**Kick-off: folding camera quadcopter for first-time pilots**

We mould small plastic housings and assemble electronics for other brands. A retail customer wants a foldable dual-camera quadcopter for beginners aged 14 and up, who fly in the living room and in the garden on calm days. Plan for 100,000 a year.

**In use**
- Folded, with everything on it, it goes into the customer's case, whose pocket is 155 x 100 x 70 mm.
- Take-off mass is at most 170 g.
- It hovers for 15 minutes on a 3.7 V supply, at about 20 W.
- Full throttle lifts at least 1.5 times its weight.
- One camera films anywhere from level ahead to straight down. The other lets the aircraft hold its place over a floor without satellites.
- An arm folds with at most 3 N at its end, and stays open in flight without attention.
- The battery comes out without tools and charges from a micro-USB phone lead (5 V) in under 3 hours.

**Rough handling**
- A 1 m fall onto a hard floor should break nothing. If something does break, a small screwdriver must be enough to replace it.
- The body and camera take a 20 N push of a thumb.
- A blocked rotor must stop by itself.
- The drives last 50 flying hours.

**Our limits**
- We have no coil winding.
- Final assembly is hand work by people trained in a day. Nothing may need shimming or adjusting on the line.

**Cost**
Aim for 24 euros ex works with battery, without handset or case. Tooling is spread over two years.

Please come back with a layout, the main sizes, a process for every piece, and an honest list of what you expect to miss.

---

## What the brief turns into

I budget 130 g. A rough parts sum comes nearer 150 g, so I size lift and loads for 150 g. Each rotor then carries 0.15 x 9.81 / 4 = 0.37 N in hover.

Fifteen minutes at 20 W is 5 Wh. A 1.8 Ah cell holds 6.7 Wh, so the flight uses 75% of it.

The worst load is the fall: 0.15 x 9.81 x 1 m = 1.5 J. Stopped within 5 mm on one leg, that is about 290 N. Flight loads are tiny beside it.

## Getting rotors of useful size into the case

For rotors of like efficiency, hover power goes with 1 / diameter. The 123 mm rotors need 3.1 mN m at 8,200 rpm, or 2.7 W each at the shaft. At 100 mm the four would need about 2.5 W more, and the 20 W has no room for it.

The rotors sit at x = ±89.5 and y = ±76 mm. That leaves 152 - 123 = 29 mm between front and rear discs. Open, the frame is 200 x 173 mm without blades, so it has to fold.

| Question | Chosen | Rejected, and why |
|---|---|---|
| Arms | Front pair high, rear pair low, folded one above the other | All in one plane: a second 10 mm arm on each side takes 89 mm of folded width to 109 mm |
| Propellers | Two hinged blades | One piece: turned along the arms, they make the folded length 224 mm |
| Drive | Brushless motor, direct | Geared brushed motor: brushes are unlikely to last 50 hours |
| Camera tilt | By hand, held by friction | Servo: cost and mass for a change in flight that nobody asks for |
| Arm lock | Leaf moulded into the body | Separate spring and ball: two more parts at each of four hinges |

The arm undersides lie at 35 and 10.5 mm, a step of 24.5 mm. A rear pod, its motor and its blades stack up to about 24 mm, so the step is barely enough.

The arms turn 120°. The body narrows to about 38 mm at the waist, because the folded front arms run back 23 mm from the middle. The bow, 28 mm to each side, would be in their way. The front legs swing through the rear arms' place, so the rear arms fold first.

Folded size is about 137 x 89 x 59 mm, with the blades laid back along the arms.

## Lift from one cell

The motor is a bought 1503 outrunner of 4,800 rpm/V, as we wind no coils. Full throttle is held to 11,000 rpm:

- Lift: (11,000 / 8,200)² = 1.8 times the weight.
- Torque: 3.1 x 1.8 = 5.6 mN m, against 6 rated.
- Voltage: 2.29 V back EMF + 3.1 A x 0.25 ohm + 3.3 A x 0.015 ohm in the fuse + 13 A x 0.04 ohm = 3.6 V, just inside 3.7 V.

At 3.5 V the speed falls to 10,700 rpm, and the lift to about 1.7 times the weight.

A blade weighs about 0.66 g, with its centre 27 mm from the shaft. At full speed it pulls 24 N on its shoulder screw. On a 2.4 mm shoulder and 3.3 mm of hub that is 3 MPa, which is easy for nylon.

## A hinge without shims

Each arm has a 5.3 mm eye on a 5.1 mm post of the lower body. A peg of the top shell enters the post's mouth, and a screw from below draws both together.

Moulding tolerances would leave end play, and the line can't shim. A wave washer therefore pushes the knuckle up against ribs of the top shell with 15 N. Full thrust of 0.66 N, about 75 mm beyond the end of the rib, tips the arm with 50 N·mm. The washer resists with about 15 x 5.5 = 82 N·mm. But it has only 0.2 mm of spring: a gap 0.08 mm too wide takes it below the 9 N that this needs. The tolerances of the three mouldings must be added up before release, and a taller washer chosen if they come to more.

The leaf's nose drops into one of two notches. It bears on one flank only, lifted 0.35 mm, and so presses the arm onto its stop. I estimate 17 MPa in the leaf while the arm swings, and a holding torque of 110 N·mm. That is 1.4 N at the motor, and far above the 8.5 N·mm of a motor's peak reaction. Both estimates need a test, the torque also after long storage, as ABS creeps under the 6 MPa that stay in the leaf.

## Two cameras and a battery under one deck

The lower body carries the main board above its deck. The battery slides on rails through the tail, onto a plug in a pocket that takes the push. A moulded latch holds it; pinching the latch's tab against a fixed lip frees it and gives the grip.

The belly pod holds the video board, the downward camera and the yoke of the front camera. The head turns on two trunnions with O-rings. A ledge on the yoke stops it at 0 and 90°, so a hard push ends on plastic and not on the friction.

## Pieces and how they are made

At 100,000 a year, moulding suits every plastic piece. It asks for thin, even walls and draft.

| Piece | Material | Process and what it asks |
|---|---|---|
| Top shell, belly pod, grille, button | ABS | Injection moulded, no slides |
| Lower body | ABS | Injection moulded; one slide forms the battery tunnel |
| Arm shells, two hands | ABS | Injection moulded; diagonal arms share a shell |
| Arm covers with legs, four | ABS | Injection moulded, legs cored |
| Camera housing, yoke | ABS | Injection moulded, side slides for the pivots |
| Camera lid, trunnions, lens barrel | ABS | Injection moulded |
| Battery tray and lid | ABS | Injection moulded; a slide over the latch |
| Window, lamp lenses | PC | Injection moulded, for clarity |
| Blades, two hands | PA6 | Injection moulded; tough when they hit something |
| Blade screws | Steel 23MnB4 | Cold headed with a cross recess, thread rolled, hardened, nylon patch put on the thread |
| Boards | FR4 | Placed and reflowed |
| Foam pads | Foam | Die-cut |

Motors, cell, camera modules, connectors, switch, fuses, washers, O-rings and the other 50 screws are bought.

## Leads through a turning joint

Three 0.8 mm leads run along each arm and round the eye, in a gap of about 1 mm. They leave inboard, under the detent band, and end in a slack loop and a keyed plug. The front camera's flat cable has a loop for the tilt. Slots in the belly let air in past the boards, and it leaves at the hinges.

## Building and mending it

1. Screw each motor to its arm shell, lay the leads, screw on the cover.
2. Put lamps, lenses, grille and main board into the lower body.
3. Drop washers and arms on the posts; plug in the motors.
4. Fill the belly pod, latch both flat cables from above, hook it in, drive two screws and plug in its lead.
5. Seat the button, lay on the top shell, drive eight screws from below.
6. Fit the blades, each to an arm with its letter, then the battery.

To change an arm, the owner takes out the battery, removes those eight screws, lifts the shell and pulls one plug.

## Check against the brief

| Target | Verdict |
|---|---|
| Case 155 x 100 x 70 mm | Met: 137 x 89 x 59 mm |
| 170 g | 130 g budget, about 150 g estimated; to be weighed |
| 15 min at 3.7 V, 20 W | Met on paper with 75% of the cell; to be flown |
| Lift 1.5 times weight | About 1.7 at 3.5 V by calculation; to be tested |
| Level to straight down | Met: 0 to 90° |
| Holding place over a floor | Downward camera fitted; to be tested |
| Fold with 3 N, stay open | 1.4 N estimated for the detent, to which the washer's friction adds; to be tested |
| Battery without tools | Met: the barb must rise 1.2 mm, and pinching the tab home lifts it about 1.5 mm |
| Charge in 3 h | 1.8 Ah at 1 A, about 2 h; to be tested |
| 1 m fall | **Missed** on one leg; landings on nose, camera and rotors still to be worked out and tested |
| Mending with a screwdriver | Met for arms and blades; a broken leaf or post costs the whole lower body, which screws and plugs also free. A hex socket and thread lock would miss it, so the blade screws have a cross recess and a nylon patch; spare blades come with new screws, as a patch wears |
| 20 N push | To be tested |
| Blocked rotor stops | Controllers cut off without back EMF; to be tested |
| 50 hours | To be tested |
| No winding or shimming | Winding: met, motors are bought. Shimming: not shown until the washer's tolerances are added up |
| Line trained in a day | Not shown; needs a trial build with new people |
| 24 euros | Not costed; parts, labour and tooling over 200,000 aircraft must be added up before release. Served by shared arm shells, moulded leaves and latch, and hand tilt |

The fall fails at the arm's neck. Even a solid neck, 10 x 7.1 mm, would see 290 x 68 / 84 = 235 MPa, and ABS bears about 40. I make the arm replaceable. Sparing it takes at least 5 x 235 / 40 = 29 mm of stopping, more than the 10.5 mm rear foot has, so I ask the buyer: may such a fall cost an arm?

Another weak spot: either hand of blade fits any motor, so the line must sort them by eye, letter against letter.

## Blades that can be swapped, motors that can burn

A wrong blade pushes down and can flip the aircraft beside its pilot. Each blade and its arm shell therefore carry the same raised letter, A for clockwise and B for anticlockwise. A tipping aircraft brings a rear blade to the floor at about 26°, as the tip is 30 mm up and 61.5 mm out from the foot. So the processor stops all four motors if the aircraft leans more than 20° before it has flown for a second, which is to be tested.

Without a fuse, a failed bridge could drive 3.7 / (0.25 + 0.04) = 13 A through a stalled motor, and the cell's protection must let 13 A pass. Each motor therefore has a 4 A fuse on the main board. It carries the 3.3 A of full throttle, and 4.6 A for the moment in which a motor speeds up. With its own 0.015 ohm the fault still drives 12 A, at which I buy it to open within 0.2 s. The winding takes up 25 W x 0.2 s = 5 J by then, and warms by less than 20 °C. This is to be tested, also on a nearly flat cell, which drives less.

The model that follows doesn't have the 29 mm of stopping that would spare an arm. The buyer's answer on the arm holds up its release, as do the tests of the fuses and of the stop on tipping.

design.py (build123d, millimetres) builds the pieces and their assembly, and ends with product, the parts list, where each made piece names the folder of its shop programs. Its other words: bodies: what moves as one, the first standing still; joins: how the copies of a body hold; joints: a tree, each at 0 in the pose drawn; after: joints that move first; holds_by: the pair that keeps a setting, or hand, or load; lifted: off the floor for this move; flexible: thin and springy; stops: copies that meet at the end of a range; followers: pushed along until they touch; cables: drawn only; order: each copy with the way it comes from, and how far; show: about six seconds of the product at work; comes_out: pulls right out; limbs: a latch, tab or flap that bends as part of its piece; yearly: how many are made in a year; spec: the ratings, loads, sizes and flows of such a product; drives: what moves each axis; balances: it walks, flies, swims or balances. Part 1 of 3:

FILE: design.py
"""Folding dual-camera quadcopter. The nose points to -y, the aircraft's left is +x."""

import math
from functools import cache

from build123d import *


WALL = 1.1  # moulded shells
RIB = 1.1
DRAFT, SHUT_OFF = 1.0, 3  # on walls, and where steel shuts on steel
PLAY = 0.1  # between mouldings that meet

# Self-tapping screws 1.4 x 4, and 1.4 x 5 in the shells and the yoke, with their bosses
SCREW_D, SCREW_L, LONG_SCREW_L, SCREW_HEAD, SCREW_HEAD_H = 1.4, 4, 5, 2.7, 1.15
PILOT_D, PILOT_DEPTH, CLEAR_D, SINK_D, SINK_DEPTH = 1.15, 3.6, 1.7, 2.95, 1.3
BOSS_D, CUP_D, WEB = 3.2, 5.1, 1.1

# Arm hinges
HINGE_X, HINGE_Y = 22.3, 30.5
FRONT_Z, REAR_Z = 35, 10.5  # undersides of the arms, and lengths of the legs
SWEEP, FOLD = 30, 120
KNUCKLE_R, KNUCKLE_Z0, KNUCKLE_Z1 = 5.65, 3.7, 10.8
POST_D, POST_TOP, EYE_BORE, EYE_D = 5.1, 10.6, 5.3, 7.1  # one post runs through the whole eye
POST_Z, PEG_D, PEG_PLAY = 8.0, 3.05, 0.2  # a peg of the top shell is screwed down in the post's mouth
WASHER_OD, WASHER_ID, WASHER_T, WASHER_H, WASHER_N = 8, 5.3, 0.12, 0.5, 15  # a wave washer, 0.7 high when free, holds the knuckle up against the top shell
LEDGE_Z, SEAM_Z, WASHER_Z = KNUCKLE_Z0 - 0.1, KNUCKLE_Z1 + 0.2, KNUCKLE_Z0 - WASHER_H
BAND_Z, BAND_FROM, BAND_TO = 7.1, 75, 225  # the leads leave under the detent band
LEAF_FACE, LEAF_BACK, LEAF_L, LEAF_TIP, LEAF_Z0, LEAF_Z1 = -5.8, -7.55, 14.5, 1.1, 7.9, 13.2  # detent leaf, inboard of the hinge
LEAF_T, LEAF_TIP_T, LEAF_ROOT = 2.4, 1.1, 3  # it tapers, for an even stress: 6 MPa at rest, 17 MPa while the arm swings
NOSE_W, NOSE_R, NOSE_TIP = 1.5, 0.4, -4.6  # as moulded
NOSE_PRELOAD, FLANK, FLANK_L = 0.35, 50, 1.15  # one flank of each notch lifts the nose so far, and is pressed toward the stop
BULKHEAD_Y, BUTTRESS_Y = -45.6, 40  # behind the stops of the open arms

# Arms: along x from the hinge, the leading side toward -y
ARM_L, ARM_OFFSET, ARM_W, ARM_H, ARM_WALL, NECK_L = 81, 5.8, 10, 12.6, 1.0, 11
LEADING, TRAILING = -ARM_OFFSET - ARM_W / 2, -ARM_OFFSET + ARM_W / 2
MOTOR_AT = (ARM_L, -ARM_OFFSET)
NECK_ANGLE = math.degrees(math.atan2(LEADING, NECK_L) - math.acos(KNUCKLE_R / math.hypot(NECK_L, LEADING)))
RAMP_X, RAMP_RUN, RAMP_SKEW = 21, 2.9, 31
CREST_X, CREST_W = 19, 5.4
POD_R, POD_H, POD_DRAFT, POD_PLATE = 10.5, 9.1, 2.5, 1.2
LEG_OUT, LEG_ROOT, LEG_TIP, FOOT_TIP, LEG_TURN = 0.6, 6.6, 3.6, 4.6, -15
BLISTER = (36.5, 57.5, 5, 1)  # from, to, width, height
POD_SCREW_R, COVER_X, COVER_SCREWS = 6.7, 11.2, (20.4, 32, 71.5)  # the first screw's pocket shows in the ramp
ROOT_X = COVER_X - 0.6  # leaves room for the cover's gate
NECK_WALL, NECK_END, LEG_COLLAR = 1.9, (22, 30), 5  # the neck's walls are thicker, and the leg goes on inside the pod
ROOT = [(-1.2, -3.4), (ROOT_X, -6.8), (ROOT_X, 0), (5, 4.5), (1.8, 6.5), (0.8, 3)]  # joins neck and eye; the leads lie in a groove along its leading side
GROOVE_ROOF = (7.5, 14)  # where the groove's roof starts to rise, and where it ends
ROOT_CORE = [(5, -2.8), (5, -3.9), (9.3, -5.1), (9.3, -3.8)]
SPINE_T, LEAD_HOLE = 1.8, (3.2, 6.8, 5.8)  # a rib from the root to the first boss; the hole that passes the motor's plug, and its distance from the shaft

# Motor, brushless outrunner 1503
BELL_D, BELL_Z0, BELL_Z1, BELL_TOP, BELL_WINDOW = 18.5, 0.8, 9.9, 2.3, 4.4
STATOR_D, STATOR_H, STATOR_Z, SLOTS, POLES = 15, 3, 3.3, 9, 12
SHAFT_D, BEARING_D, BEARING_H, TUBE_D, TUBE_H, BASE_H = 2, 5, 2.3, 6, 7, 2
MOUNT_R, MOUNT_M, MOUNT_L = 4.5, 1.6, 3  # three M1.6 on a 9 mm circle
ROTOR_ANGLE = {1: 56, -1: 120.5}  # clockwise and anticlockwise rotors

# Blades: distance from the pivot, leading edge (y, z), trailing edge (y, z), thickness, thickness of the edges
PIVOT_R, HUB_D, HUB_H, HUB_PARTING, BLADE_PLAY = 5, 5.8, 4.7, 2.9, 0.08
BLADE = [(1.5, 2.1, 2.9, -2.1, 2.9, 2.0, 1.5), (5, 3.1, 4.0, -3.0, 2.0, 1.6, 0.9), (9, 5.0, 4.8, -5.8, 0.9, 1.3, 0.6), (14, 6.2, 4.8, -8.1, 0.1, 1.1, 0.5),
         (21, 6.3, 4.0, -9.0, -0.2, 1.0, 0.5), (29, 5.6, 3.1, -8.8, -0.3, 0.9, 0.5), (41, 4.1, 1.9, -7.5, 0, 0.8, 0.5), (50, 3.0, 1.3, -5.3, 0.4, 0.7, 0.5), (56.5, 2.2, 1.0, -2.3, 0.7, 0.7, 0.5)]
CAMBER, BLADE_SWING = 0.04, 130
SHOULDER_D, SHOULDER_L, BLADE_HEAD_D, BLADE_HEAD_H, BLADE_M, BLADE_THREAD_L, BLADE_CROSS, RUN_OUT = 2.4, 3.5, 3.8, 1.2, 1.6, 2.3, 1.7, 0.6

# Body. Half outlines run from nose to tail: x, y, corner radius
FRONT_SEAM, REAR_SEAM, DECK_Z, KEEL_Z = FRONT_Z + SEAM_Z, REAR_Z + SEAM_Z, 35.2, 11.9
PLAN = [(0, -77.6, 60), (15.2, -74.2, 0), (25.7, -62.2, 0), (27.3, -45, 60), (28, -23.7, 2), (19.4, -14.6, 0), (19, 13.4, 60), (17.4, 33, 4), (12, 47.5, 0)]
EAR_X, EAR_Y0, EAR_Y1, TAIL_Y = 28.6, 23, 37, 47
STERN = [(16.1, 3.8, 0), (16.1, 10.1, 0), (EAR_X, EAR_Y0, 2), (EAR_X, EAR_Y1, 2), (14, TAIL_Y, 0)]
EAR_ROOF = [(18.5, 35.6), (EAR_X + 1, 29.7)]
# y, height on the centre line, half width of the crown, its fall, slope of the shoulder
CROWN = [(-80, 50.8, 15.2, 0.5, 0.10), (-64, 52.4, 15.2, 0.8, 0.14), (-48, 53.1, 15.2, 0.9, 0.18), (-32, 53.1, 15.2, 1.0, 0.23), (-16, 52.7, 15, 1.1, 0.27),
         (0, 51.8, 14.8, 1.0, 0.31), (16, 50.5, 14.2, 0.9, 0.4), (32, 48.8, 12.8, 0.8, 0.52), (48, 45.9, 11, 0.7, 0.6)]
STEP_W, STEP_H, STEP_RUN = 2, 0.7, 13  # the shoulders lie a step under the crown, which fades toward their edge
TAIL_LEAN, TAIL_Z, TAIL_CUT = 12, 35.8, 3.2
TAIL_BLEND_Z, TAIL_BLEND_LEAN = 43.4, 42  # a facet blends the tail into the crown
NOSE_LEAN, CORNER_LEAN = 23, 14  # the face and the corner facets fall back under the top shell
CHIN_Y, CHIN_Z, CHIN_SLOPE = -72.8, 41.2, 14
CHIN_TOP, CHIN_BOTTOM = [(9.8, -71), (17.4, -54.5), (17.4, -46)], [(10.4, -67.2), (16.8, -53.3), (16.8, -46)]
MOUTH_Y, MOUTH_Z0, MOUTH_Z1 = -62.8, 42.8, 49.2  # opening for the grille and the lamp lenses
WAIST_Y, DECK_X, DECK_END = -14.6, 17.9, 10
AIR_WINDOWS = [(0, 8, -30, -18), (9.3, 5, -29, -18), (0, 13, -13, 1.5), (11.4, 4.6, -9.5, 2), (0, 17, 6.5, 41)]  # middle, width, from, to: air from the belly's vents passes the main board and leaves at the hinges
VENT_W, VENT_PITCH = 1.3, 2.6  # under the belly
NOSE_SCREWS, NOSE_SCREW_Z = [(13.4, -63), (21.7, -53)], 45
BUTTON_Y, BUTTON_D, BUTTON_Z, COLLAR_D, COLLAR_Z = -12.8, 8.6, 52.6, 11.2, 49.6
BUTTON_PLAY, BUTTON_SEAT = 0.5, 1  # the button rides clear of its collar, in a seat on the switch's plunger
FLANGE_Z = COLLAR_Z - BUTTON_PLAY
EAR_GROOVES = (27.8, 30.6)
WINDOW_Y, WINDOW_L, WINDOW_W = 9.6, 24, 4.8
FIN_X, FIN_T, FIN_Z, FIN_ROOT, FIN_TIP = 12.4, 2.3, 4.2, (32.6, 42.5), (36.5, 41.7)
CELL_PITCH, CELL_HEIGHT, CELL_RIB, CELL_DEPTH = 3.05, 1.45, 0.4, 0.5  # honeycomb
GRILLE_EDGE = [(17, MOUTH_Z0), (19, MOUTH_Z1)]
LAMP_AT, LAMP_TURN, LAMP_BACK = (21.2, -66.7, 45.2), 47, 4.5
LAMP_W, LAMP_H, BOARD_T = 9, 6.4, 0.8

# Battery, its tunnel and its plug
PACK_W, PACK_Y0, PACK_Z0, PACK_Z1, PACK_WALL, PACK_FLOOR = 28.4, -30, 18.9, 32.7, 1.1, 1.0  # the lid is as thick as the floor
TUNNEL_X, TUNNEL_Y, TUNNEL_TOP, RAIL_X = 14.5, STERN[0][1], 34.4, 10
PACK_LEAD_IN = 1  # on the top and bottom edges of its nose
LATCH_W, LATCH_Y0, LATCH_Y1, LATCH_Z, LATCH_T = 10, 18, 40, 13.7, 2
BARB_W, BARB_L, BARB_RAMP, LATCH_PLAY = 2, 5.2, 4, 0.3
GRIP_W, GRIP_Y, GRIP_T, GRIP_RIDGE = 14, 54, 1.8, 1.5  # finger and thumb pinch this lip and the latch's tab together, and pull
CELL_W, CELL_L, CELL_T, CELL_BOARD, CELL_Y = 25, 60, 10, 2, 14.3  # pouch cell 102560, and its protection board
TAPE_W, TAPE_L, TAPE_T = 20, 28, 1
CHARGER_W, CHARGER_L, CHARGER_Y, CHARGER_Z = 25.6, 11.6, -22.9, 21.5
CHARGER_X, CHARGE_LAMP = -8.4, (-4.9, -21.8)  # the charger lies between vents, its lamp under a hole in the lid
USB_W, USB_H = 8.6, 3.2  # opening for a USB micro-B plug
SOCKET_W, SOCKET_L, SOCKET_H, POLE_X, BLADE_T, BLADE_H, BLADE_L = 9, 6, 4.5, 2, 0.5, 2.6, 5
PLUG_Y, PLUG_X, PLUG_L, PLUG_NOSE = -33.3, 4.3, 5.6, (3, 1.5)  # the plug hangs from the main board in a T-shaped pocket, which takes the push and the pull
HANGER_Z, LEAD_SLOT_Y = 31, -42.4

# Belly pod
POD_X, POD_Z, POD_FRONT_Y, POD_LEAN, POD_CHAMFER, POD_FLARE = 17.4, 9.3, -41.7, 15.8, 1.2, 2.6
POD_POST = (11.6, -33.3)
SCORE_Y, SCORE_W, SCORE_DEPTH, PIP_AT, PIP_D, PIP_L = -37.5, 0.5, 0.15, (-7, 0.6), 1, 1.5  # a fine line on each side, and a pip under the rear edge
DOWN_BASE, DOWN_Z, BARREL_KEY = 8, 2.5, (1.4, 4.2)  # the module's square base stands between ribs, and a key sets the barrel
LENS_Y, BARREL_D, BARREL_Z, BARREL_SEAT, BARREL_BORE, BARREL_EAR = -27, 8.9, 6.7, 7.2, 5.2, 13
VIDEO_W, VIDEO_L, VIDEO_Y, VIDEO_Z, VIDEO_HOLES = 28, 23.4, -9.9, 14, [(-11.6, -9.3), (11.6, 9.3)]

# Camera head, about its tilt axis
TILT_Y, TILT_Z, TILT = -55.5, 22.9, 90
HEAD_W, HEAD_H, HEAD_R, HEAD_FRONT, HEAD_SEAM, HEAD_BACK = 19.9, 15.1, 3, -10.7, 2.5, 4.4
BEZEL_W, BEZEL_H, BEZEL_DEPTH, LENS_D = 13.2, 8.5, 0.8, 7.2
CHEEK_X0, CHEEK_X1, CHEEK_H, YOKE_Y = 10.15, 13.6, 11.2, 10.9
CAP_D, CAP_NECK_D, CAP_X, CAP_T = 8.2, 6.4, 17.2, 1.8
AXLE_D, SPIGOT_D, AXLE_X, RING_CORD, FRONT_BARREL_L = 3, 2.4, 7.7, 1, 4.2
FRONT_BASE, MODULE_H = 8.5, 2.6  # two ribs keep the module's square base level
YOKE_SCREW, YOKE_EAR, STOP_Z = (9, 16.2), 1.6, -4.3
CABLE_SLOT = 13  # passes the 12.5 mm end of a 24-way flat cable

# Main board, and where the leads meet the boards
MAIN_W, MAIN_L, MAIN_Y, MAIN_Z = 27, 63, -8.5, 38
MAIN_TOP = MAIN_Z + BOARD_T
MAIN_HOLES = [(x, y) for x in (-11, 11) for y in (-29, 29)]
SWITCH_W, SWITCH_H, SWITCH_BODY, SWITCH_TRAVEL, PLUNGER_D = 6, 5, 3.5, 0.25, 3.5
BAROMETER_AT, FOAM_W, FOAM_T = (-9, -8.5), 6, 3
MOTOR_LEAD_D, LEAD_PITCH = 0.8, 0.9
# Top-entry sockets: poles, pitch, length, width, height. The lamps' and the video lead's have the sizes of JST SH
MOTOR_SOCKET, LAMP_SOCKET, VIDEO_SOCKET = (3, 2, 7.6, 3.4, 4.4), (2, 1, 4, 2.9, 4.25), (4, 1, 6, 2.9, 4.25)
PLUG_GRIP, PLUG_TIGHT = 2, 0.04  # a plug stands so far out of its socket, and holds in it by friction
MOTOR_SOCKET_AT, LAMP_SOCKET_AT, VIDEO_SOCKET_AT = {-1: (11.8, -20.2), 1: (11.8, 10.4)}, (10.1, -31.95), (0, -37)  # on the +x side
SUPPLY_PADS, AERIAL_PAD = [(POLE_X, PLUG_Y), (-POLE_X, PLUG_Y)], (-4.4, 21)
VIDEO_PADS, WIFI_PAD = [(12.3, -11.4 - 1.7 * k) for k in range(4)], (-8.2, -20.4)
DOWN_MOUTH, FRONT_MOUTH, FLAT_Z = VIDEO_Y - VIDEO_L / 2, -8.5, VIDEO_Z + BOARD_T + 1.2  # both flat-cable sockets lie on top of the video board and open forward
LAMP_HOLES = [(2.7, 1.3), (2.7, -1.3)]
CELL_PADS = [(POLE_X, -20.3), (-POLE_X, -20.3), (-11.6, -18.3)]  # plus, minus, thermistor

ADD, CUT, CLIP = Mode.ADD, Mode.SUBTRACT, Mode.INTERSECT
ON_FLOOR = (Align.CENTER, Align.CENTER, Align.MIN)
ALONG_Y = Plane.XZ  # outlines in x and z; depth runs toward -y
ALONG_X = Plane.YZ  # outlines in y and z
SIDES = (1, -1)


def tan(degrees):
    return math.tan(math.radians(degrees))


def polar(r, degrees, about=(0, 0)):
    return about[0] + r * math.cos(math.radians(degrees)), about[1] + r * math.sin(math.radians(degrees))


def both(half):
    """A whole outline from its +x half."""
    return [*half, *[(-c[0], *c[1:]) for c in reversed(half) if c[0]]]


def pairs(*places):
    return [(s * x, y) for x, y in places for s in SIDES]


def span(x0, x1, y0, y1):
    return [(x0, y0), (x1, y0), (x1, y1), (x0, y1)]


def centred(w, h, x=0, y=0):
    return span(x - w / 2, x + w / 2, y - h / 2, y + h / 2)


def outline(corners, r=0, grow=0):
    """A face through corners (x, y) or (x, y, radius), grown all round."""
    points = [Vector(*c[:2]) for c in corners]
    sense = math.copysign(1, sum(a.cross(b).Z for a, b in zip(points, points[1:] + points[:1])))
    edges, ends = [], []
    for k, (p, c) in enumerate(zip(points, corners)):
        a, b = (p - points[k - 1]).normalized(), (points[(k + 1) % len(points)] - p).normalized()
        turn, radius = math.atan2(a.cross(b).Z, a.dot(b)), c[2] if len(c) > 2 else r
        p += Vector(a.Y + b.Y, -a.X - b.X) * (sense * grow / (1 + a.dot(b)))
        run = radius and max(radius + grow * math.copysign(1, turn * sense), 0.2) * math.tan(abs(turn) / 2)
        ends.append((p - a * run, p + b * run))
        if run:
            edges.append(Edge.make_tangent_arc(p - a * run, a, p + b * run))
    edges += [Edge.make_line(a[1], b[0]) for a, b in zip(ends, ends[1:] + ends[:1])]
    return Face(Wire(edges))


def block(corners, start, end, mode=ADD, r=0, grow=0, draft=DRAFT, plane=Plane.XY, to=None):
    """An outline drawn out from start to end, narrowing by the draft, or running into the outline `to`."""
    if not draft and not to:
        return extrude(plane.offset(start) * outline(corners, r, grow), dir=plane.z_dir, amount=end - start, mode=mode)
    far = outline(to, r, grow) if to else outline(corners, r, grow - abs(end - start) * tan(draft))
    return loft([plane.offset(start) * outline(corners, r, grow), plane.offset(end) * far], ruled=True, mode=mode)


def pins(places, d, start, end, mode=ADD, draft=0.6, plane=Plane.XY):
    """Round bosses or holes, of diameter d at the start and narrower at the end."""
    way, length = math.copysign(1, end - start), abs(end - start)
    with Locations(*[Plane(plane.from_local_coords((x, y, start)), x_dir=plane.x_dir, z_dir=plane.z_dir * way).location for x, y in places]):
        if draft:
            Cone(d / 2, d / 2 - length * tan(draft), length, align=ON_FLOOR, mode=mode)
        else:
            Cylinder(d / 2, length, align=ON_FLOOR, mode=mode)


def pilots(places, z, way, depth=PILOT_DEPTH):
    """Holes for self-tapping screws that enter at z."""
    pins(places, PILOT_D, z, z + way * depth, CUT)


def sinks(places, outside, seat):
    """Counterbored screw holes from below; the boss ends one web above the seat."""
    pins(places, SINK_D + 2 * (seat - outside) * tan(0.6), outside, seat, CUT)
    pins(places, CLEAR_D, seat, seat + WEB, CUT, 0)


def mouth(places, d, z, way, lead=0.3):
    """A lead-in where a hole of diameter d opens at z."""
    pins(places, d + 2 * lead, z, z + way * (lead + 0.1), CUT, 45)


def turned(points, degrees):
    return [polar(y, degrees + 90, polar(x, degrees)) for x, y in points]


def at_hinge(points, sx, sy):
    """Points about the front left hinge, carried to the hinge on the sides sx, sy."""
    return [(sx * (HINGE_X + x), sy * (HINGE_Y - y), *radius) for x, y, *radius in points]


# Letters that pair the blades with their arms: an outline, then its holes. Mirrored pieces still read right, as A is alike left and right, and B above and below
LETTERS = {
    "A": [[(-1.5, -1.8), (-0.8, -1.8), (-0.55, -0.95), (0.55, -0.95), (0.8, -1.8), (1.5, -1.8), (0.4, 1.8), (-0.4, 1.8)], [(-0.38, -0.4), (0.38, -0.4), (0, 0.85)]],
    "B": [[(-1.3, -1.8), (0.7, -1.8), (1.3, -1.2), (1.3, -0.5), (0.9, 0), (1.3, 0.5), (1.3, 1.2), (0.7, 1.8), (-1.3, 1.8)], span(-0.65, 0.6, -1.2, -0.3), span(-0.65, 0.6, 0.3, 1.2)],
}
LETTER_H = 0.25
ARM_LETTER, BLADE_LETTER = (60, -ARM_OFFSET, ARM_H - 0.5, 0), (17, -1, 0, -90)  # x, y, a height under the upper face, turn


def marked(piece, letter, x, y, z, turn):
    """The piece with a letter raised on its upper face."""
    with BuildPart() as mark:
        for k, shape in enumerate(LETTERS[letter]):
            block([(x + a, y + b) for a, b in turned(shape, turn)], z, z + 5, CUT if k else ADD, draft=0)
        add(Pos(0, 0, LETTER_H) * piece, mode=CLIP)
    with BuildPart() as whole:
        add(piece)
        add(mark.part)
    return whole.part


HINGES = [(sx, sy, FRONT_Z if sy < 0 else REAR_Z) for sy in (-1, 1) for sx in SIDES]
FRONT_HINGES, REAR_HINGES = pairs((HINGE_X, -HINGE_Y)), pairs((HINGE_X, HINGE_Y))
MAIN_SCREWS = [(x, MAIN_Y + y) for x, y in MAIN_HOLES]
VIDEO_SCREWS = [(x, VIDEO_Y + y) for x, y in VIDEO_HOLES]
YOKE_SCREWS = pairs((YOKE_SCREW[0], TILT_Y + YOKE_SCREW[1]))


# ---------------------------------------------------------------- top shell

@cache
def crown(drop=0):
    """All that lies under the domed top."""
    with BuildPart() as dome:
        for y, top, ridge, fall, slope in CROWN:
            z, far = top - drop - fall, 34
            with BuildSketch(Plane.XZ.offset(-y)):
                with BuildLine():
                    ThreePointArc((-ridge, z), (0, top - drop), (ridge, z))
                    Polyline((ridge, z), (far, z - slope * (far - ridge)), (far, 5), (-far, 5), (-far, z - slope * (far - ridge)), (-ridge, z))
                make_face()
        loft()
    return dome.part


def shoulder_steps(drop):
    for side in SIDES:
        sections = []
        for y, top, ridge, fall, slope in CROWN:
            steps = [(-STEP_W / 2, STEP_H / 2), (STEP_W, -STEP_H), (STEP_RUN + 3, 0.2), (STEP_RUN + 3, 9), (-STEP_W / 2, 3)]
            sections.append(ALONG_Y.offset(-y) * outline([(side * (ridge - 0.3 + x), top - drop - fall + z - slope * (x - 0.3)) for x, z in steps]))
        loft(sections, mode=CUT)


@cache
def canopy(inset=0):
    """The top shell's hull and the two ears over the rear hinges; with an inset, the room in them."""
    low = REAR_SEAM - (6 if inset else 0)
    with BuildPart() as ears:
        block(both([(15, 9), *STERN[2:4], (STERN[4][0], TAIL_Y, 0)]), low, 38, grow=(REAR_SEAM - low) * tan(DRAFT) - inset)
        block(both([(EAR_X + 1, 5), *EAR_ROOF[::-1]]), -60, 0, CLIP, grow=-inset, draft=0, plane=ALONG_Y)
    with BuildPart() as hull:
        block(both(PLAN), low, 56, grow=(FRONT_SEAM - low) * tan(DRAFT) - inset)
        add(crown(inset), mode=CLIP)
        tail = TAIL_Y - 0.4
        blend = tail - (TAIL_BLEND_Z - TAIL_Z) * tan(TAIL_LEAN)
        block([(tail, 0), (tail + 9, 0), (tail + 9, 60), (blend - (60 - TAIL_BLEND_Z) * tan(TAIL_BLEND_LEAN), 60), (blend, TAIL_BLEND_Z), (tail, TAIL_Z)], -40, 40, CUT, grow=inset, draft=0, plane=ALONG_X)
        if not inset:
            top = [e for face in hull.faces() if face.normal_at().Z > 0.7 for e in face.edges()]
            fillet([e for e in top if top.count(e) == 1], 1.1)
        shoulder_steps(1.1 * inset)
        add(ears.part)
    return hull.part


def seam_line():
    """The joint between the shells, seen from the side: y, z."""
    return [(-110, MOUTH_Z1), (MOUTH_Y, MOUTH_Z1), (MOUTH_Y + 0.2, FRONT_SEAM), (WAIST_Y - 0.3, FRONT_SEAM), (WAIST_Y + 0.3, DECK_Z), (DECK_END, DECK_Z), (DECK_END + 2.5, REAR_SEAM), (80, REAR_SEAM)]


def under_seam(mode, reach=70):
    block([*seam_line(), (80, -20), (-110, -20)], -reach, reach, mode, draft=0, plane=ALONG_X)
    block(both([(TUNNEL_X + 1.1, 15), (TUNNEL_X + 0.1, PACK_Z1 + 0.4)]), -80, -40, mode, draft=0, plane=ALONG_Y)  # battery opening


def window_slot(grow=0):
    return dict(corners=centred(WINDOW_W, WINDOW_L, 0, WINDOW_Y), r=WINDOW_W / 2 - 0.1, grow=grow, draft=0)


def make_top_shell():
    with BuildPart() as inside:
        for sx, sy, z in HINGES:  # a peg for each post, and ribs that the knuckle bears on; the long one lies along the open arm
            centre = at_hinge([(0, 0)], sx, sy)
            pins(centre, PEG_D, z + POST_Z + 0.3, z + POST_Z + 17, draft=-0.6)
            pins(centre, PEG_D, z + POST_Z + 0.3, z + POST_Z, draft=45)
            for rib in (span(-4.2, 7.5, -0.8, 0.8), centred(1.6, 9.2)):
                block(at_hinge(turned(rib, -SWEEP), sx, sy), z + SEAM_Z + 14, z + KNUCKLE_Z1, draft=0.6)
        pins(pairs(*NOSE_SCREWS), BOSS_D + 0.2, NOSE_SCREW_Z + 9, NOSE_SCREW_Z)
        pins([(0, BUTTON_Y)], COLLAR_D, 54, COLLAR_Z)  # guides the button
        pins([BAROMETER_AT], FOAM_W - 0.6, 54, MAIN_TOP + FOAM_T)  # presses the foam over the barometer
        pins([BAROMETER_AT], FOAM_W - 2.4, MAIN_TOP + FOAM_T, 54, CUT)
        for side in SIDES:  # braces behind the front stops and leaf roots
            block(at_hinge(span(LEAF_BACK - 4.5, LEAF_BACK + 0.05, LEAF_L + 1.6, LEAF_L + LEAF_ROOT), side, -1), 54, FRONT_SEAM, draft=0.6)
        add(canopy(WALL / 2), mode=CLIP)
    with BuildPart() as shell:
        add(canopy())
        add(canopy(WALL), mode=CUT)
        under_seam(CUT)
        add(inside.part)
        pins([(0, BUTTON_Y)], BUTTON_D + 0.4, COLLAR_Z, 54, CUT, 0)
        mouth([(0, BUTTON_Y)], BUTTON_D + 0.4, COLLAR_Z, 1, 0.4)
        for x, y in pairs(*[(EAR_X + 0.5, y) for y in EAR_GROOVES]):
            block(centred(1.4, 1, x, y), REAR_SEAM, 33, CUT, to=centred(1.8, 1.2, x, y))
        block(start=45, end=56, mode=CUT, **window_slot())
        pilots(FRONT_HINGES, FRONT_Z + POST_Z, 1, 5.5)
        pilots(REAR_HINGES, REAR_Z + POST_Z, 1, 6.5)
        pilots(pairs(*NOSE_SCREWS), NOSE_SCREW_Z, 1, 4.5)
    return shell.part


def make_power_button():
    with BuildPart() as button:
        pins([(0, 0)], BUTTON_D, FLANGE_Z, BUTTON_Z)
        fillet(button.edges().group_by(Axis.Z)[-1], 0.4)
        pins([(0, 0)], COLLAR_D - 0.4, FLANGE_Z - 1, FLANGE_Z, draft=0)  # flange, and a cross of ribs that stands over the plunger
        pins([(0, 0)], BUTTON_D - 2, FLANGE_Z - 1, BUTTON_Z - WALL, CUT)
        foot = MAIN_TOP + SWITCH_H - BUTTON_SEAT
        for turn in (0, 90):
            block(turned(centred(BUTTON_D - 1.5, RIB + 0.2), turn), BUTTON_Z - WALL, foot, draft=0.5)
        pins([(0, 0)], PLUNGER_D + PLAY, foot, foot + BUTTON_SEAT, CUT, 0)
        mouth([(0, 0)], PLUNGER_D + PLAY, foot, 1)
    return button.part


def make_status_window():
    with BuildPart() as flange:
        block(start=40, end=56, **window_slot(1.2))
        add(crown(WALL + 0.03), mode=CLIP)
    with BuildPart() as window:
        block(start=40, end=56, **window_slot(-PLAY))
        add(crown(), mode=CLIP)
        add(flange.part)
        add(crown(WALL + 1.05), mode=CUT)
    return window.part


# ---------------------------------------------------------------- lower body

@cache
def prow(inset=0):
    """All that lies behind the leaning face of the nose and its corner facets."""
    (_, tip, r), (x, y, _), (x2, y2, _) = PLAN[:3]
    face, facet = (y - tip) / x, (y2 - y) / (x2 - x)

    def plan(z):
        back, aside = (MOUTH_Z1 - z) * tan(NOSE_LEAN), (MOUTH_Z1 - z) * tan(CORNER_LEAN)
        corner = (tip + back - y - aside + facet * x) / (facet - face)
        return both([(0, tip + back, r - 10), (corner, tip + back + face * corner), (40, y + aside + facet * (40 - x)), (40, 0)])

    with BuildPart() as wedge:
        block(plan(29), 29, 52, grow=-1.05 * inset, to=plan(52))
    return wedge.part


@cache
def bow(inset=0):
    """The front of the lower body with its chin; with an inset, the room in it."""
    top = FRONT_SEAM + (4 if inset else 0)
    with BuildPart() as hull:
        block(both([*PLAN[:6], (PLAN[6][0], -8, 0)]), top, 30, grow=(top - FRONT_SEAM) * tan(DRAFT) - inset)
        add(prow(inset), mode=CLIP)
        block([(CHIN_Y - 8, CHIN_Z + 8 * tan(CHIN_SLOPE)), (CHIN_Y + (CHIN_Z - DECK_Z) / tan(CHIN_SLOPE), DECK_Z, 20), (0, DECK_Z), (0, 60), (CHIN_Y - 8, 60)],
              -40, 40, CLIP, grow=-inset, draft=0, plane=ALONG_X)
        if not inset:
            under = [e for face in hull.faces() if face.normal_at().Z < -0.9 for e in face.edges()]
            fillet([e for e in under if under.count(e) == 1 and e.center().Y < WAIST_Y], 1.1)
        block(both(CHIN_BOTTOM), DECK_Z + inset, CHIN_Z + inset, r=1.5, grow=-0.85 * inset, to=both(CHIN_TOP))
    return hull.part


@cache
def stern(inset=0):
    """The rear of the lower body; with an inset, the room in it."""
    top = DECK_Z + (4 if inset else 0)
    with BuildPart() as hull:
        block(both(STERN), top, KEEL_Z + inset, grow=(top - REAR_SEAM) * tan(DRAFT) - inset)
        block([(TAIL_Y - TAIL_CUT - 1, KEEL_Z - 3), (60, KEEL_Z - 3), (60, REAR_SEAM + 3), (TAIL_Y + 1, REAR_SEAM + 3)], -40, 40, CUT, grow=inset, draft=0, plane=ALONG_X)
        if not inset:
            chamfer([e for e in hull.edges().group_by(Axis.Z)[0] if abs(e.center().X) > 1], 0.9)
    return hull.part


def above_lower_body(mode):
    """What is open from above: the nose's mouth, the waist, the stern's sides and the four arm slots."""
    block([(-110, MOUTH_Z0), (MOUTH_Y, MOUTH_Z0), *seam_line()[2:4], (WAIST_Y + 0.2, DECK_Z + WALL), (0, DECK_Z + WALL), (0, 80), (-110, 80)], -70, 70, mode, draft=0, plane=ALONG_X)
    block(both([(DECK_X + 0.3, DECK_END + 3.5), (DECK_X + 0.3, DECK_END + 1), (70, DECK_END + 1), (70, 80)]), REAR_SEAM, 80, mode, draft=-SHUT_OFF)
    for sx, sy, z in HINGES:
        touch = polar(KNUCKLE_R - KNUCKLE_Z0 * tan(DRAFT) + 0.03, NECK_ANGLE - SWEEP)
        shut = -TRAILING + KNUCKLE_Z0 * tan(DRAFT) - 0.03
        block(at_hinge([touch, polar(18, NECK_ANGLE - SWEEP + 90, touch), (12, 16.5), (shut, 16.5), (shut, 0)], sx, sy), z + LEDGE_Z, z + SEAM_Z + 1, mode, draft=-SHUT_OFF)


def tunnel(mode, end=TAIL_Y + 2):
    """The battery's way in, less the two rails that it slides on."""
    floor, top = KEEL_Z + WALL + 0.4, PACK_Z0 - 0.05
    half = [(RAIL_X - 1, floor), (RAIL_X - 1, top), (RAIL_X + 1, top), (RAIL_X + 1, floor), (TUNNEL_X, floor), (TUNNEL_X, PACK_Z1 + 0.15)]
    block(both(half), -TUNNEL_Y + 1, -end, mode, draft=-0.5, plane=ALONG_Y)
    block(span(-RAIL_X - 2, RAIL_X + 2, floor, top + 1), -TAIL_Y + TAIL_CUT, -end, mode, grow=(TAIL_Y - TAIL_CUT - TUNNEL_Y + 1) * tan(0.5), draft=-0.5, plane=ALONG_Y)


def leaf_window(sx, sy):
    return at_hinge(span(LEAF_BACK - 0.4, NOSE_TIP + 0.15, -LEAF_TIP - 1.2, LEAF_L), sx, sy)


def detent_nose(sx, sy, back=0):
    return at_hinge(span(LEAF_FACE - 0.8, NOSE_TIP - back, -NOSE_W / 2, NOSE_W / 2), sx, sy)


def plug_plan():
    (nose, deep), face = PLUG_NOSE, PLUG_Y + PLUG_L / 2
    return both([(PLUG_X, face - PLUG_L), (PLUG_X, face - deep), (nose, face - deep), (nose, face)])


def plug_pocket():
    """Hangs from the deck round the battery plug; gussets ahead and ribs behind keep it upright."""
    x, back, face, low = PLUG_X + PLAY + 0.1, PLUG_Y - PLUG_L / 2, PLUG_Y + PLUG_L / 2, POLE_Z - 2.5
    block(span(-x - RIB - 0.1, x + RIB + 0.1, back - RIB - 0.3, face - 0.1), DECK_Z, low, draft=0.5)
    for side in SIDES:
        block(span(side * (x - 0.4), side * (x + RIB), BULKHEAD_Y, back - 0.5), DECK_Z, low + 1, to=span(side * (x - 0.28), side * (x + RIB - 0.12), back - RIB - 0.3, back - 0.5))
        block(span(side * (x - 0.2), side * (x + RIB), face - 0.5, WAIST_Y - 0.4), DECK_Z, PACK_Z1 + 0.15)
    half = plug_plan()[:3]
    block(both([*half, (half[2][0], PACK_Y0 + 3)]), low, DECK_Z + 2, CUT, grow=0.05, draft=-0.5)


def lamp_plane(side):
    """The face of a lamp board: z toward the lens, y up."""
    x, y = polar(-LAMP_BACK, LAMP_TURN - 90, LAMP_AT)
    out = polar(1, LAMP_TURN - 90)
    return Plane((side * x, y, LAMP_AT[2]), x_dir=(-out[1], side * out[0], 0), z_dir=(side * out[0], out[1], 0))


def stop_ribs(sx, sy, z):
    """Back up the two ends of an arm slot, and tie the root of the detent leaf to the wall."""
    block(at_hinge(span(-1, 2, 9.5, 13.6), sx, sy), z, z + SEAM_Z - 0.05)
    block(at_hinge(span(LEAF_FACE - 0.5, 0, LEAF_L + 0.1, LEAF_L + 1.4), sx, sy), z, z + SEAM_Z - 0.05, draft=0.5)
    touch = polar(KNUCKLE_R - 1, NECK_ANGLE - SWEEP)
    a, b = (polar(s, NECK_ANGLE - SWEEP + 90, touch) for s in (4, 16))
    block(at_hinge([a, b, *[polar(2.9, NECK_ANGLE - SWEEP, end) for end in (b, a)]], sx, sy), z, z + SEAM_Z - 0.5)


@cache
def pivot_post():
    """Its tip leads the eye on, and its mouth the top shell's peg in."""
    with BuildPart() as post:
        pins([(0, 0)], POST_D, WASHER_Z, POST_TOP, draft=0.5)
        chamfer(post.edges().group_by(Axis.Z)[-1], 0.25)
        pins([(0, 0)], PEG_D + PEG_PLAY, POST_Z, POST_TOP, CUT, 0)
        mouth([(0, 0)], PEG_D + PEG_PLAY, POST_TOP, -1, 0.2)
    return post.part


def make_lower_body():
    with BuildPart() as nose:  # inside the nose
        for side in SIDES:
            block(span(side * 6, side * 7.4, -69.9, -67.5), DECK_Z, MOUTH_Z0 + 1, draft=0.6)  # behind the grille
            lamp = lamp_plane(side)
            holder = Plane((lamp.origin.X, lamp.origin.Y, 0), x_dir=lamp.x_dir)
            block(centred(LAMP_W + 2.9, 3.6, 0, BOARD_T / 2), DECK_Z, LAMP_AT[2], r=0.9, plane=holder, draft=0.6)
            block(centred(LAMP_W + 0.4, BOARD_T + 0.25, 0, BOARD_T / 2), LAMP_AT[2] - LAMP_H / 2, 50, CUT, plane=holder, draft=-0.6)
            block(centred(LAMP_W - 1.6, 5, 0, BOARD_T / 2), DECK_Z, 50, CUT, plane=holder, draft=-0.6)
        pins(pairs(*NOSE_SCREWS), CUP_D + 0.3, DECK_Z, NOSE_SCREW_Z)
        add(bow(WALL / 2), mode=CLIP)
    with BuildPart() as front:  # inside the bow
        for side in SIDES:
            stop_ribs(side, -1, FRONT_Z)
            block(span(side * 10, side * 27, BULKHEAD_Y - 0.7, BULKHEAD_Y + 0.7), DECK_Z, FRONT_SEAM - 0.5, to=span(side * 20, side * 27, BULKHEAD_Y - 0.6, BULKHEAD_Y + 0.6))
        block(centred(40, 1.3, 0, BULKHEAD_Y), DECK_Z, CHIN_Z + 1, draft=0.5)
        add(bow(WALL / 2), mode=CLIP)
    with BuildPart() as rear:  # inside the stern
        for side in SIDES:
            stop_ribs(side, 1, REAR_Z)
            block(span(side * (TUNNEL_X + 1), side * 23, BUTTRESS_Y - 0.8, BUTTRESS_Y + 0.8), KEEL_Z, REAR_SEAM - 0.5, draft=0.5)
            block(span(side * TUNNEL_X, side * (DECK_X + 0.6), DECK_END - 1, DECK_END + 3.8), KEEL_Z, DECK_Z + 1, draft=0.5)
        block(span(-TUNNEL_X - 3.2, TUNNEL_X + 3.2, TAIL_Y - TAIL_CUT - 2, TAIL_Y + 1), KEEL_Z, REAR_SEAM)
        add(stern(WALL / 2), mode=CLIP)
    with BuildPart() as body:
        add(bow())
        add(bow(WALL), mode=CUT)
        block(span(-40, 40, WAIST_Y + 0.2, 0), 30, 50, CUT, draft=0)
        add(stern())
        add(stern(WALL), mode=CUT)
        add(front.part)
        add(rear.part)
        above_lower_body(CUT)
        add(nose.part)
        # deck over the battery, with a lip inside the top shell's skirt
        block(span(-DECK_X, DECK_X, WAIST_Y - 0.5, DECK_END), DECK_Z, DECK_Z + WALL, draft=0)
        block(span(-TUNNEL_X - 0.8, TUNNEL_X + 0.8, TUNNEL_Y + 0.8, DECK_END + 1), DECK_Z, DECK_Z + WALL, CUT, draft=0)
        for side in SIDES:
            block(span(side * (DECK_X - RIB - 0.2), side * DECK_X, WAIST_Y + 1, DECK_END), DECK_Z + WALL, MAIN_Z, draft=0)
            block(span(side * (TUNNEL_X + 0.1), side * (POD_X - WALL - 0.4), LEAF_L + 0.6 - HINGE_Y, TUNNEL_Y + 0.5), DECK_Z, HANGER_Z - 1)  # guides the battery and centres the pod
            block(span(side * 7, side * (7.2 + RIB), WAIST_Y - 0.4, TUNNEL_Y + 0.5), DECK_Z, PACK_Z1 + 0.15)
            block(span(side * (MAIN_W / 2 - 0.6), side * (MAIN_W / 2 + 0.6), BUTTON_Y - 2, BUTTON_Y + 2), DECK_Z + WALL, MAIN_Z, draft=0)  # carries the board beside the switch
        block(centred(2 * (POD_X - WALL - 0.4), 1.6, 0, WAIST_Y - 0.2), DECK_Z, PACK_Z1 + 0.15)  # cross rib under the roots of the front leaves
        plug_pocket()
        # battery tunnel
        block(span(-TUNNEL_X - 1.75, TUNNEL_X + 1.75, TUNNEL_Y + 0.6, TAIL_Y - TAIL_CUT), KEEL_Z + 0.9, TUNNEL_TOP, draft=0.5)
        for side in SIDES:
            block(span(side * (TUNNEL_X + 1), side * 20.3, BUTTRESS_Y - 0.7, BUTTRESS_Y + 0.7), REAR_SEAM - 0.5, PACK_Z1, to=span(side * (TUNNEL_X + 1), side * 17.2, BUTTRESS_Y - 0.55, BUTTRESS_Y + 0.55))
        # pivot posts and detent leaves
        for sx, sy, z in HINGES:
            floor = (DECK_Z if sy < 0 else KEEL_Z) + WALL / 2
            centre, root = at_hinge([(0, 0)], sx, sy), LEAF_BACK + LEAF_T
            pins(centre, WASHER_OD + 0.4, z + WASHER_Z, z + LEDGE_Z + 0.1, CUT, 0)
            pins(centre, WASHER_OD, floor, z + WASHER_Z, draft=0)
            with Locations((*centre[0], z)):
                add(pivot_post())
            block(at_hinge(span(LEAF_BACK - 0.06, root + 0.65, LEAF_L - 0.4, LEAF_L + LEAF_ROOT), sx, sy), floor, z + LEAF_Z1, draft=0.5)
            for end, draft in ((floor - 2, SHUT_OFF), (z + 30, 0.6)):
                block(leaf_window(sx, sy), z + LEAF_Z0, end, CUT, draft=-draft)
            leaf = [(root + 0.5, LEAF_L + 1), (LEAF_BACK, LEAF_L + 1), (LEAF_BACK, LEAF_L), (LEAF_FACE - LEAF_TIP_T, 0), (LEAF_FACE - LEAF_TIP_T, -LEAF_TIP), (LEAF_FACE, -LEAF_TIP), (LEAF_FACE, 0),
                    (root, LEAF_L - 0.6, 1), (root + 0.5, LEAF_L + 0.1)]
            block(at_hinge(leaf, sx, sy), z + LEAF_Z0, z + LEAF_Z1, draft=0.5)
            block(detent_nose(sx, sy), z + LEAF_Z0, z + KNUCKLE_Z1, r=NOSE_R, draft=0)
            block(detent_nose(sx, sy), z + KNUCKLE_Z1, z + KNUCKLE_Z1 + 2, r=NOSE_R, to=detent_nose(sx, sy, 0.3))  # leads the knuckle in
        tunnel(CUT)
        # posts of the main board and hangers of the pod
        pins(MAIN_SCREWS, BOSS_D + 0.4, TUNNEL_TOP - 1.1, MAIN_Z)
        pilots(MAIN_SCREWS, MAIN_Z, -1)
        pins(pairs(POD_POST), BOSS_D + 0.3, DECK_Z, HANGER_Z)
        pilots(pairs(POD_POST), HANGER_Z, 1)
        block(centred(VIDEO_SOCKET[2] + 1.6, 4, 0, LEAD_SLOT_Y), DECK_Z - 1, DECK_Z + 2, CUT, r=1.2, draft=0)  # passes the video lead's plug
        for x, w, y0, y1 in AIR_WINDOWS:
            for middle in sorted({x, -x}):
                block(span(middle - w / 2, middle + w / 2, y0, y1), DECK_Z + 2, PACK_Z1, CUT, r=2, draft=0)
        sinks(FRONT_HINGES, DECK_Z, FRONT_Z + POST_Z - WEB)
        sinks(REAR_HINGES, KEEL_Z, REAR_Z + POST_Z - WEB)
        sinks(pairs(*NOSE_SCREWS), DECK_Z, NOSE_SCREW_Z - WEB)
        # underside: vents, the latch's window and two feet
        for k in range(-3, 4):
            block(centred(VENT_W, 25, VENT_PITCH * k, 19), KEEL_Z, KEEL_Z + 2, CUT, r=0.6, draft=0)
        block(span(-LATCH_W / 2 - 0.6, LATCH_W / 2 + 0.6, LATCH_Y1 - BARB_L - 1, LATCH_Y1 + LATCH_PLAY), KEEL_Z, KEEL_Z + 2, CUT, r=0.5, draft=0)
        for side in SIDES:
            block(span(side * FIN_X - FIN_T / 2, side * FIN_X + FIN_T / 2, *FIN_ROOT), KEEL_Z, FIN_Z, r=0.6, to=span(side * FIN_X - 0.9, side * FIN_X + 0.9, *FIN_TIP))
    return body.part


# ---------------------------------------------------------------- nose

def nose_skin(outer, inner):
    """The nose's wall between two depths under its face."""
    with BuildPart() as skin:
        add(prow(outer))
        add(prow(inner), mode=CUT)
        block(span(-50, 50, MOUTH_Y - PLAY, 10), 20, 60, CUT, draft=0)
    return skin.part


def make_grille():
    (x0, z0), (x1, z1) = GRILLE_EDGE
    with BuildPart() as cells:
        with BuildSketch(Plane.XZ.offset(60)):
            a, b = CELL_PITCH / 2, CELL_HEIGHT / 2
            cell = outline([(a + 0.35, 0), (a - 0.35, b), (-a + 0.35, b), (-a - 0.35, 0), (-a + 0.35, -b), (a - 0.35, -b)], grow=-CELL_RIB / 2)
            with Locations(*[(i * CELL_PITCH, (z0 + z1) / 2 + j * b) for i in range(-5, 6) for j in range(-3, 4) if (i + j) % 2 and (abs(i) < 5 or j > -3)]):
                add(cell)
        extrude(amount=20)
        add(nose_skin(-1, CELL_DEPTH), mode=CLIP)
    with BuildPart() as flange:  # lies behind the rims of both shells
        add(nose_skin(WALL + 0.45, WALL + 1.4))
        block(span(-9, 9, z0 - 0.4, z1 + 0.6), 60, 80, CLIP, draft=0, plane=ALONG_Y)
    with BuildPart() as grille:
        add(nose_skin(0.05, WALL + 1.4))
        block(both(GRILLE_EDGE), 65, 78, CLIP, grow=0.03, draft=0.5, plane=ALONG_Y)
        add(cells.part, mode=CUT)
        add(flange.part)
    return grille.part


def make_left_lamp_lens():
    (x0, z0), (x1, z1) = GRILLE_EDGE
    with BuildPart() as flange:  # lies behind the lower body's rim
        add(nose_skin(WALL + 0.15, WALL + 1.1))
        block(span(x0 + 0.6, 21, z0 - 1, z0 + 1), 60, 80, CLIP, draft=0, plane=ALONG_Y)
    with BuildPart() as lens:
        add(nose_skin(0.05, WALL + 1.1))
        block([(x0 + 0.15, z0), (28, z0), (28, z1), (x1 + 0.15, z1)], 62, 76, CLIP, draft=0.5, plane=ALONG_Y)
        add(flange.part)
    return lens.part


def make_right_lamp_lens():
    return mirror(make_left_lamp_lens(), about=Plane.YZ)


def board(w, length, holes=(), r=1.5):
    with BuildPart() as plate:
        with BuildSketch():
            RectangleRounded(w, length, r)
            if holes:
                with Locations(*holes):
                    Circle(CLEAR_D / 2, mode=CUT)
        extrude(amount=BOARD_T)
    return plate.part


def make_lamp_board():
    return board(LAMP_W, LAMP_H, r=0.5)


# ---------------------------------------------------------------- arms

POD_SCREWS = [polar(POD_SCREW_R, a, MOTOR_AT) for a in (60, -60)]
ARM_SCREWS = [*[((x, -ARM_OFFSET), KNUCKLE_Z0 if x < RAMP_X else 0) for x in COVER_SCREWS], *[(at, 0) for at in POD_SCREWS]]  # place, height of the cover there
MOUNTS = [polar(MOUNT_R, a) for a in (0, 120, 240)]


def arm_plan(inset):
    with BuildSketch() as plan:
        with BuildLine():
            start, end = polar(KNUCKLE_R, NECK_ANGLE), polar(KNUCKLE_R, SWEEP)
            elbow = (end[0] + (end[1] - TRAILING) * tan(SWEEP), TRAILING)
            ThreePointArc(end, polar(KNUCKLE_R, 140), start)
            Polyline(start, (NECK_L, LEADING), (ARM_L - 4, LEADING), (ARM_L - 4, TRAILING), elbow, end)
        make_face()
        fillet(plan.vertices().sort_by_distance((NECK_L, LEADING, 0))[0], 8)
        fillet(plan.vertices().sort_by_distance((*elbow, 0))[0], 1.2)
        if inset:
            offset(amount=-inset)
    return plan.sketch


def under_neck(rise, mode):
    """What lies under the neck and its skew ramp."""
    skew = Plane((RAMP_X, -ARM_OFFSET, 0), x_dir=polar(1, -RAMP_SKEW), z_dir=polar(1, -RAMP_SKEW - 90))
    block([(-60, -50), (90, -50), (90, 0), (RAMP_RUN, 0), (0, KNUCKLE_Z0), (-60, KNUCKLE_Z0)], -75, 45, mode, grow=rise, draft=0, plane=skew)


@cache
def arm_hull(inset=0):
    """An arm with its motor pod; with an inset, the room in it."""
    def crest(x, w):
        return [(x - w / 2 * tan(RAMP_SKEW), -ARM_OFFSET - w / 2), (ARM_L - 6, -ARM_OFFSET - w / 2), (ARM_L - 6, -ARM_OFFSET + w / 2), (x + w / 2 * tan(RAMP_SKEW), -ARM_OFFSET + w / 2)]

    with BuildPart() as hull:
        extrude(arm_plan(inset), amount=KNUCKLE_Z1 - inset, taper=DRAFT)
        block(crest(CREST_X + inset, ARM_W - 0.7 - 2 * inset), KNUCKLE_Z1 - inset, ARM_H - inset, to=crest(CREST_X + 4.5 + inset, CREST_W - inset))
        if not inset:
            fillet(hull.edges().group_by(Axis.Z)[-1].filter_by(Axis.X), 3)
        with Locations((*MOTOR_AT, POD_H - POD_PLATE * inset)):  # room for the bell
            Cone(POD_R - 0.6 + 0.3 * inset, POD_R + 4.4 + 0.3 * inset, 5, align=ON_FLOOR, mode=CUT)
        pins([MOTOR_AT], 2 * (POD_R - inset), 0, POD_H - POD_PLATE * inset, draft=POD_DRAFT)
    return hull.part


def band_sector(r, start=BAND_FROM):
    return [(0, 0), *[polar(r, start + k * (BAND_TO - start) / 3) for k in range(4)]]


def neck_walls(mode, grow=0):
    """Both walls of the neck thicken inward; the trailing one runs straight on into the eye."""
    (full, thin), near, far = NECK_END, TRAILING - NECK_WALL, LEADING + NECK_WALL
    block([(1.5, near), (full, near), (thin, TRAILING - 0.8), (thin, TRAILING), (1.5, TRAILING)], ARM_H, 0, mode, grow=grow, draft=0.5)
    block([(0.5, -5.4), (NECK_L + 2, far), (full, far), (thin, LEADING + 0.8), (thin, LEADING), (0.5, LEADING)], ARM_H, 0, mode, grow=grow, draft=0.5)


def notch(way):
    """A square notch about the +x axis. One flank bears on a corner of the nose; the bottom lies beyond it, on the side `way`."""
    corner = (NOSE_PRELOAD - NOSE_TIP + NOSE_R, NOSE_R - NOSE_W / 2)
    apex = polar(FLANK_L, FLANK + 90, polar(-NOSE_R, FLANK, corner))
    return [(apex[0] + x, way * (apex[1] + y)) for x, y in turned(span(0, 3, 0, 3), FLANK - 90)]

@cache
def arm_shell():
    """The shell of an arm, without its letter."""
    with BuildPart() as inside:
        pins([(0, 0)], EYE_D + 0.1, KNUCKLE_Z1, KNUCKLE_Z0)
        block(band_sector(8, BAND_FROM - 5), BAND_Z, KNUCKLE_Z1, draft=0)  # the band runs on into the root
        neck_walls(ADD)
        block(ROOT, ARM_H, 0, draft=0.5)
        low, high = ([(-3, -2), (-5.5, -4), (x, -12), (x, -5.5)] for x in GROOVE_ROOF)
        block(low, BAND_Z, KNUCKLE_Z1, to=high)
        block(span(ROOT_X - 1, COVER_SCREWS[0], -ARM_OFFSET - SPINE_T / 2, SPINE_T / 2 - ARM_OFFSET), ARM_H, KNUCKLE_Z0 + ARM_WALL + PLAY, draft=0.5)
        for place, z in ARM_SCREWS:
            pins([place], BOSS_D + 0.2, ARM_H, z + SINK_DEPTH + WEB)
        block(centred(CUP_D + 0.4, SPINE_T + 0.4, COVER_SCREWS[0], -ARM_OFFSET), 0, KNUCKLE_Z0 + SINK_DEPTH + WEB, CUT, draft=0)
        add(arm_hull(ARM_WALL / 2), mode=CLIP)
    with BuildPart() as arm:
        add(arm_hull())
        add(arm_hull(ARM_WALL), mode=CUT)
        block(band_sector(8), BAND_Z, 0, CUT, draft=-SHUT_OFF)  # the leads come out here
        add(inside.part)
        under_neck(0, CUT)
        block(ROOT_CORE, KNUCKLE_Z0, KNUCKLE_Z1 - 1.8, CUT, r=0.4, draft=0.6)
        pins([(0, 0)], EYE_BORE, KNUCKLE_Z0, KNUCKLE_Z1, CUT, 0.5)
        mouth([(0, 0)], EYE_BORE, KNUCKLE_Z0, 1, 0.25)
        for turn, way in ((0, 1), (FOLD, -1)):  # detent notches
            block(turned(notch(way), 180 + SWEEP - turn), KNUCKLE_Z1, BAND_Z, CUT, r=0.8, draft=0.6)
        for place, z in ARM_SCREWS:
            pilots([place], z + SINK_DEPTH + WEB, 1, PILOT_DEPTH if z else 5)
        with Locations((*MOTOR_AT, POD_H)):  # motor seat
            Cylinder(2.5, 4, mode=CUT)
            with Locations(*MOUNTS):
                Cylinder(MOUNT_M / 2 + 0.15, 4, mode=CUT)
        block(centred(*LEAD_HOLE[:2], ARM_L - LEAD_HOLE[2], -ARM_OFFSET), POD_H - 2, POD_H, CUT, r=0.8, draft=0)
    return arm.part


def make_arm_a():
    """The shell of the front left and the rear right arm."""
    return marked(arm_shell(), "A", *ARM_LETTER)


def make_arm_b():
    """The shell of the front right and the rear left arm."""
    return mirror(marked(arm_shell(), "B", *ARM_LETTER), about=Plane.XZ)


LEG_PLANE = Plane((ARM_L + LEG_OUT, -ARM_OFFSET, 0), x_dir=polar(1, LEG_TURN))


def leg_core(length, tip, mode):
    depth = length - WALL if tip > 4 else 0.8 * length
    end = LEG_ROOT + (tip - LEG_ROOT) * depth / length - 2 * ARM_WALL
    bore = centred(*[LEG_ROOT - 2 * ARM_WALL - 0.1] * 2)
    block(bore, ARM_WALL, -depth, mode, r=0.5, plane=LEG_PLANE, to=centred(end, end))
    block(bore, ARM_WALL, LEG_COLLAR, mode, r=0.5, plane=LEG_PLANE, draft=-0.6)


@cache
def arm_cover(length, tip):
    """The lower cover of an arm, with a hollow leg of that length."""
    with BuildPart() as skin:
        under_neck(ARM_WALL, ADD)
        under_neck(0, CUT)
    with BuildPart() as cover:
        add(arm_hull(ARM_WALL + PLAY))
        add(skin.part, mode=CLIP)
        block(span(-10, COVER_X, -20, 10), 0, ARM_H, CUT, draft=0)
        neck_walls(CUT, PLAY)
        # the leg's collar and its ribs to the three screws round it
        block(centred(LEG_ROOT, LEG_ROOT), ARM_WALL / 2, LEG_COLLAR, r=1.2, plane=LEG_PLANE)
        for side, (x, y) in zip(SIDES, POD_SCREWS):
            rib = [side * (BOSS_D / 2 + d) - ARM_OFFSET for d in (0.3, 0.3 + ARM_WALL)]
            block(span(COVER_SCREWS[2] - 7, ARM_L - 1.8, *rib), ARM_WALL / 2, LEG_COLLAR, to=span(COVER_SCREWS[2], ARM_L - 1.9, rib[0] + side * 0.08, rib[1] - side * 0.08))
            block(span(ARM_L - 1, x + 1, y, side * 2.6 - ARM_OFFSET), ARM_WALL / 2, SINK_DEPTH + WEB)
        for place, z in ARM_SCREWS:
            pins([place], CUP_D + 2 * z * tan(0.6), ARM_WALL / 2, z + SINK_DEPTH + WEB)
            sinks([place], 0, z + SINK_DEPTH)
        under_neck(0, CUT)
        x0, x1, w, h = BLISTER
        block(centred(x1 - x0, w, (x0 + x1) / 2, -ARM_OFFSET), 0, -h, r=1.2, to=centred(x1 - x0 - 3, w - 1, (x0 + x1) / 2, -ARM_OFFSET))
        block(centred(x1 - x0 - 3, w - 2, (x0 + x1) / 2, -ARM_OFFSET), ARM_WALL, ARM_WALL - h, CUT, r=0.6, draft=10)
        block(centred(LEG_ROOT, LEG_ROOT), 0, -length, r=1.2, plane=LEG_PLANE, to=centred(tip, tip))
        leg_core(length, tip, CUT)
    return cover.part


def make_wave_washer():  # at its working height
    wave, steps = (WASHER_H - WASHER_T) / 2, range(0, 360, 10)
    rims = [Edge.make_spline([(*polar(d / 2, a), wave + wave * math.cos(math.radians(3 * a))) for a in steps], periodic=True) for d in (WASHER_ID, WASHER_OD)]
    with BuildPart() as washer:
        extrude(Face.make_surface_from_curves(*rims), amount=WASHER_T, dir=(0, 0, 1))
    return washer.part


def make_front_left_cover():
    return arm_cover(FRONT_Z, LEG_TIP)


def make_front_right_cover():
    return mirror(make_front_left_cover(), about=Plane.XZ)


def make_rear_right_cover():  # the stub foot reaches the same floor as the front legs
    return arm_cover(REAR_Z, FOOT_TIP)


def make_rear_left_cover():
    return mirror(make_rear_right_cover(), about=Plane.XZ)


# ---------------------------------------------------------------- rotors

def blade_middle(row):
    _, ly, lz, ty, tz, *_ = row
    return (ly + ty) / 2, (lz + tz) / 2 + CAMBER * (ly - ty - 4)


@cache
def blank_blade():
    """An anticlockwise blade, without its letter."""
    with BuildPart() as blade:
        for row in BLADE:
            x, ly, lz, ty, tz, thick, edge = row
            my, mz = blade_middle(row)
            with BuildSketch(Plane.YZ.offset(x)):
                with BuildLine():
                    ThreePointArc((ty, tz + edge / 2), (my, mz + thick / 2), (ly, lz + edge / 2))
                    Line((ly, lz + edge / 2), (ly, lz - edge / 2))
                    ThreePointArc((ly, lz - edge / 2), (my, mz - thick / 2), (ty, tz - edge / 2))
                    Line((ty, tz - edge / 2), (ty, tz + edge / 2))
                make_face()
        loft()
        pins([(0, 0)], HUB_D, HUB_PARTING, HUB_H, draft=0)
        pins([(0, 0)], HUB_D, HUB_PARTING, BLADE_PLAY, draft=0)
        pins([(0, 0)], SHOULDER_D + 2 * BLADE_PLAY, 0, HUB_H, CUT, 0)
        pins([(0, 0)], BLADE_HEAD_D + 0.3, SHOULDER_L - BLADE_PLAY, HUB_H, CUT, 0)
    return blade.part


def make_anticlockwise_blade():
    return marked(blank_blade(), "B", *BLADE_LETTER)


def make_clockwise_blade():
    return mirror(marked(blank_blade(), "A", *BLADE_LETTER), about=Plane.XZ)
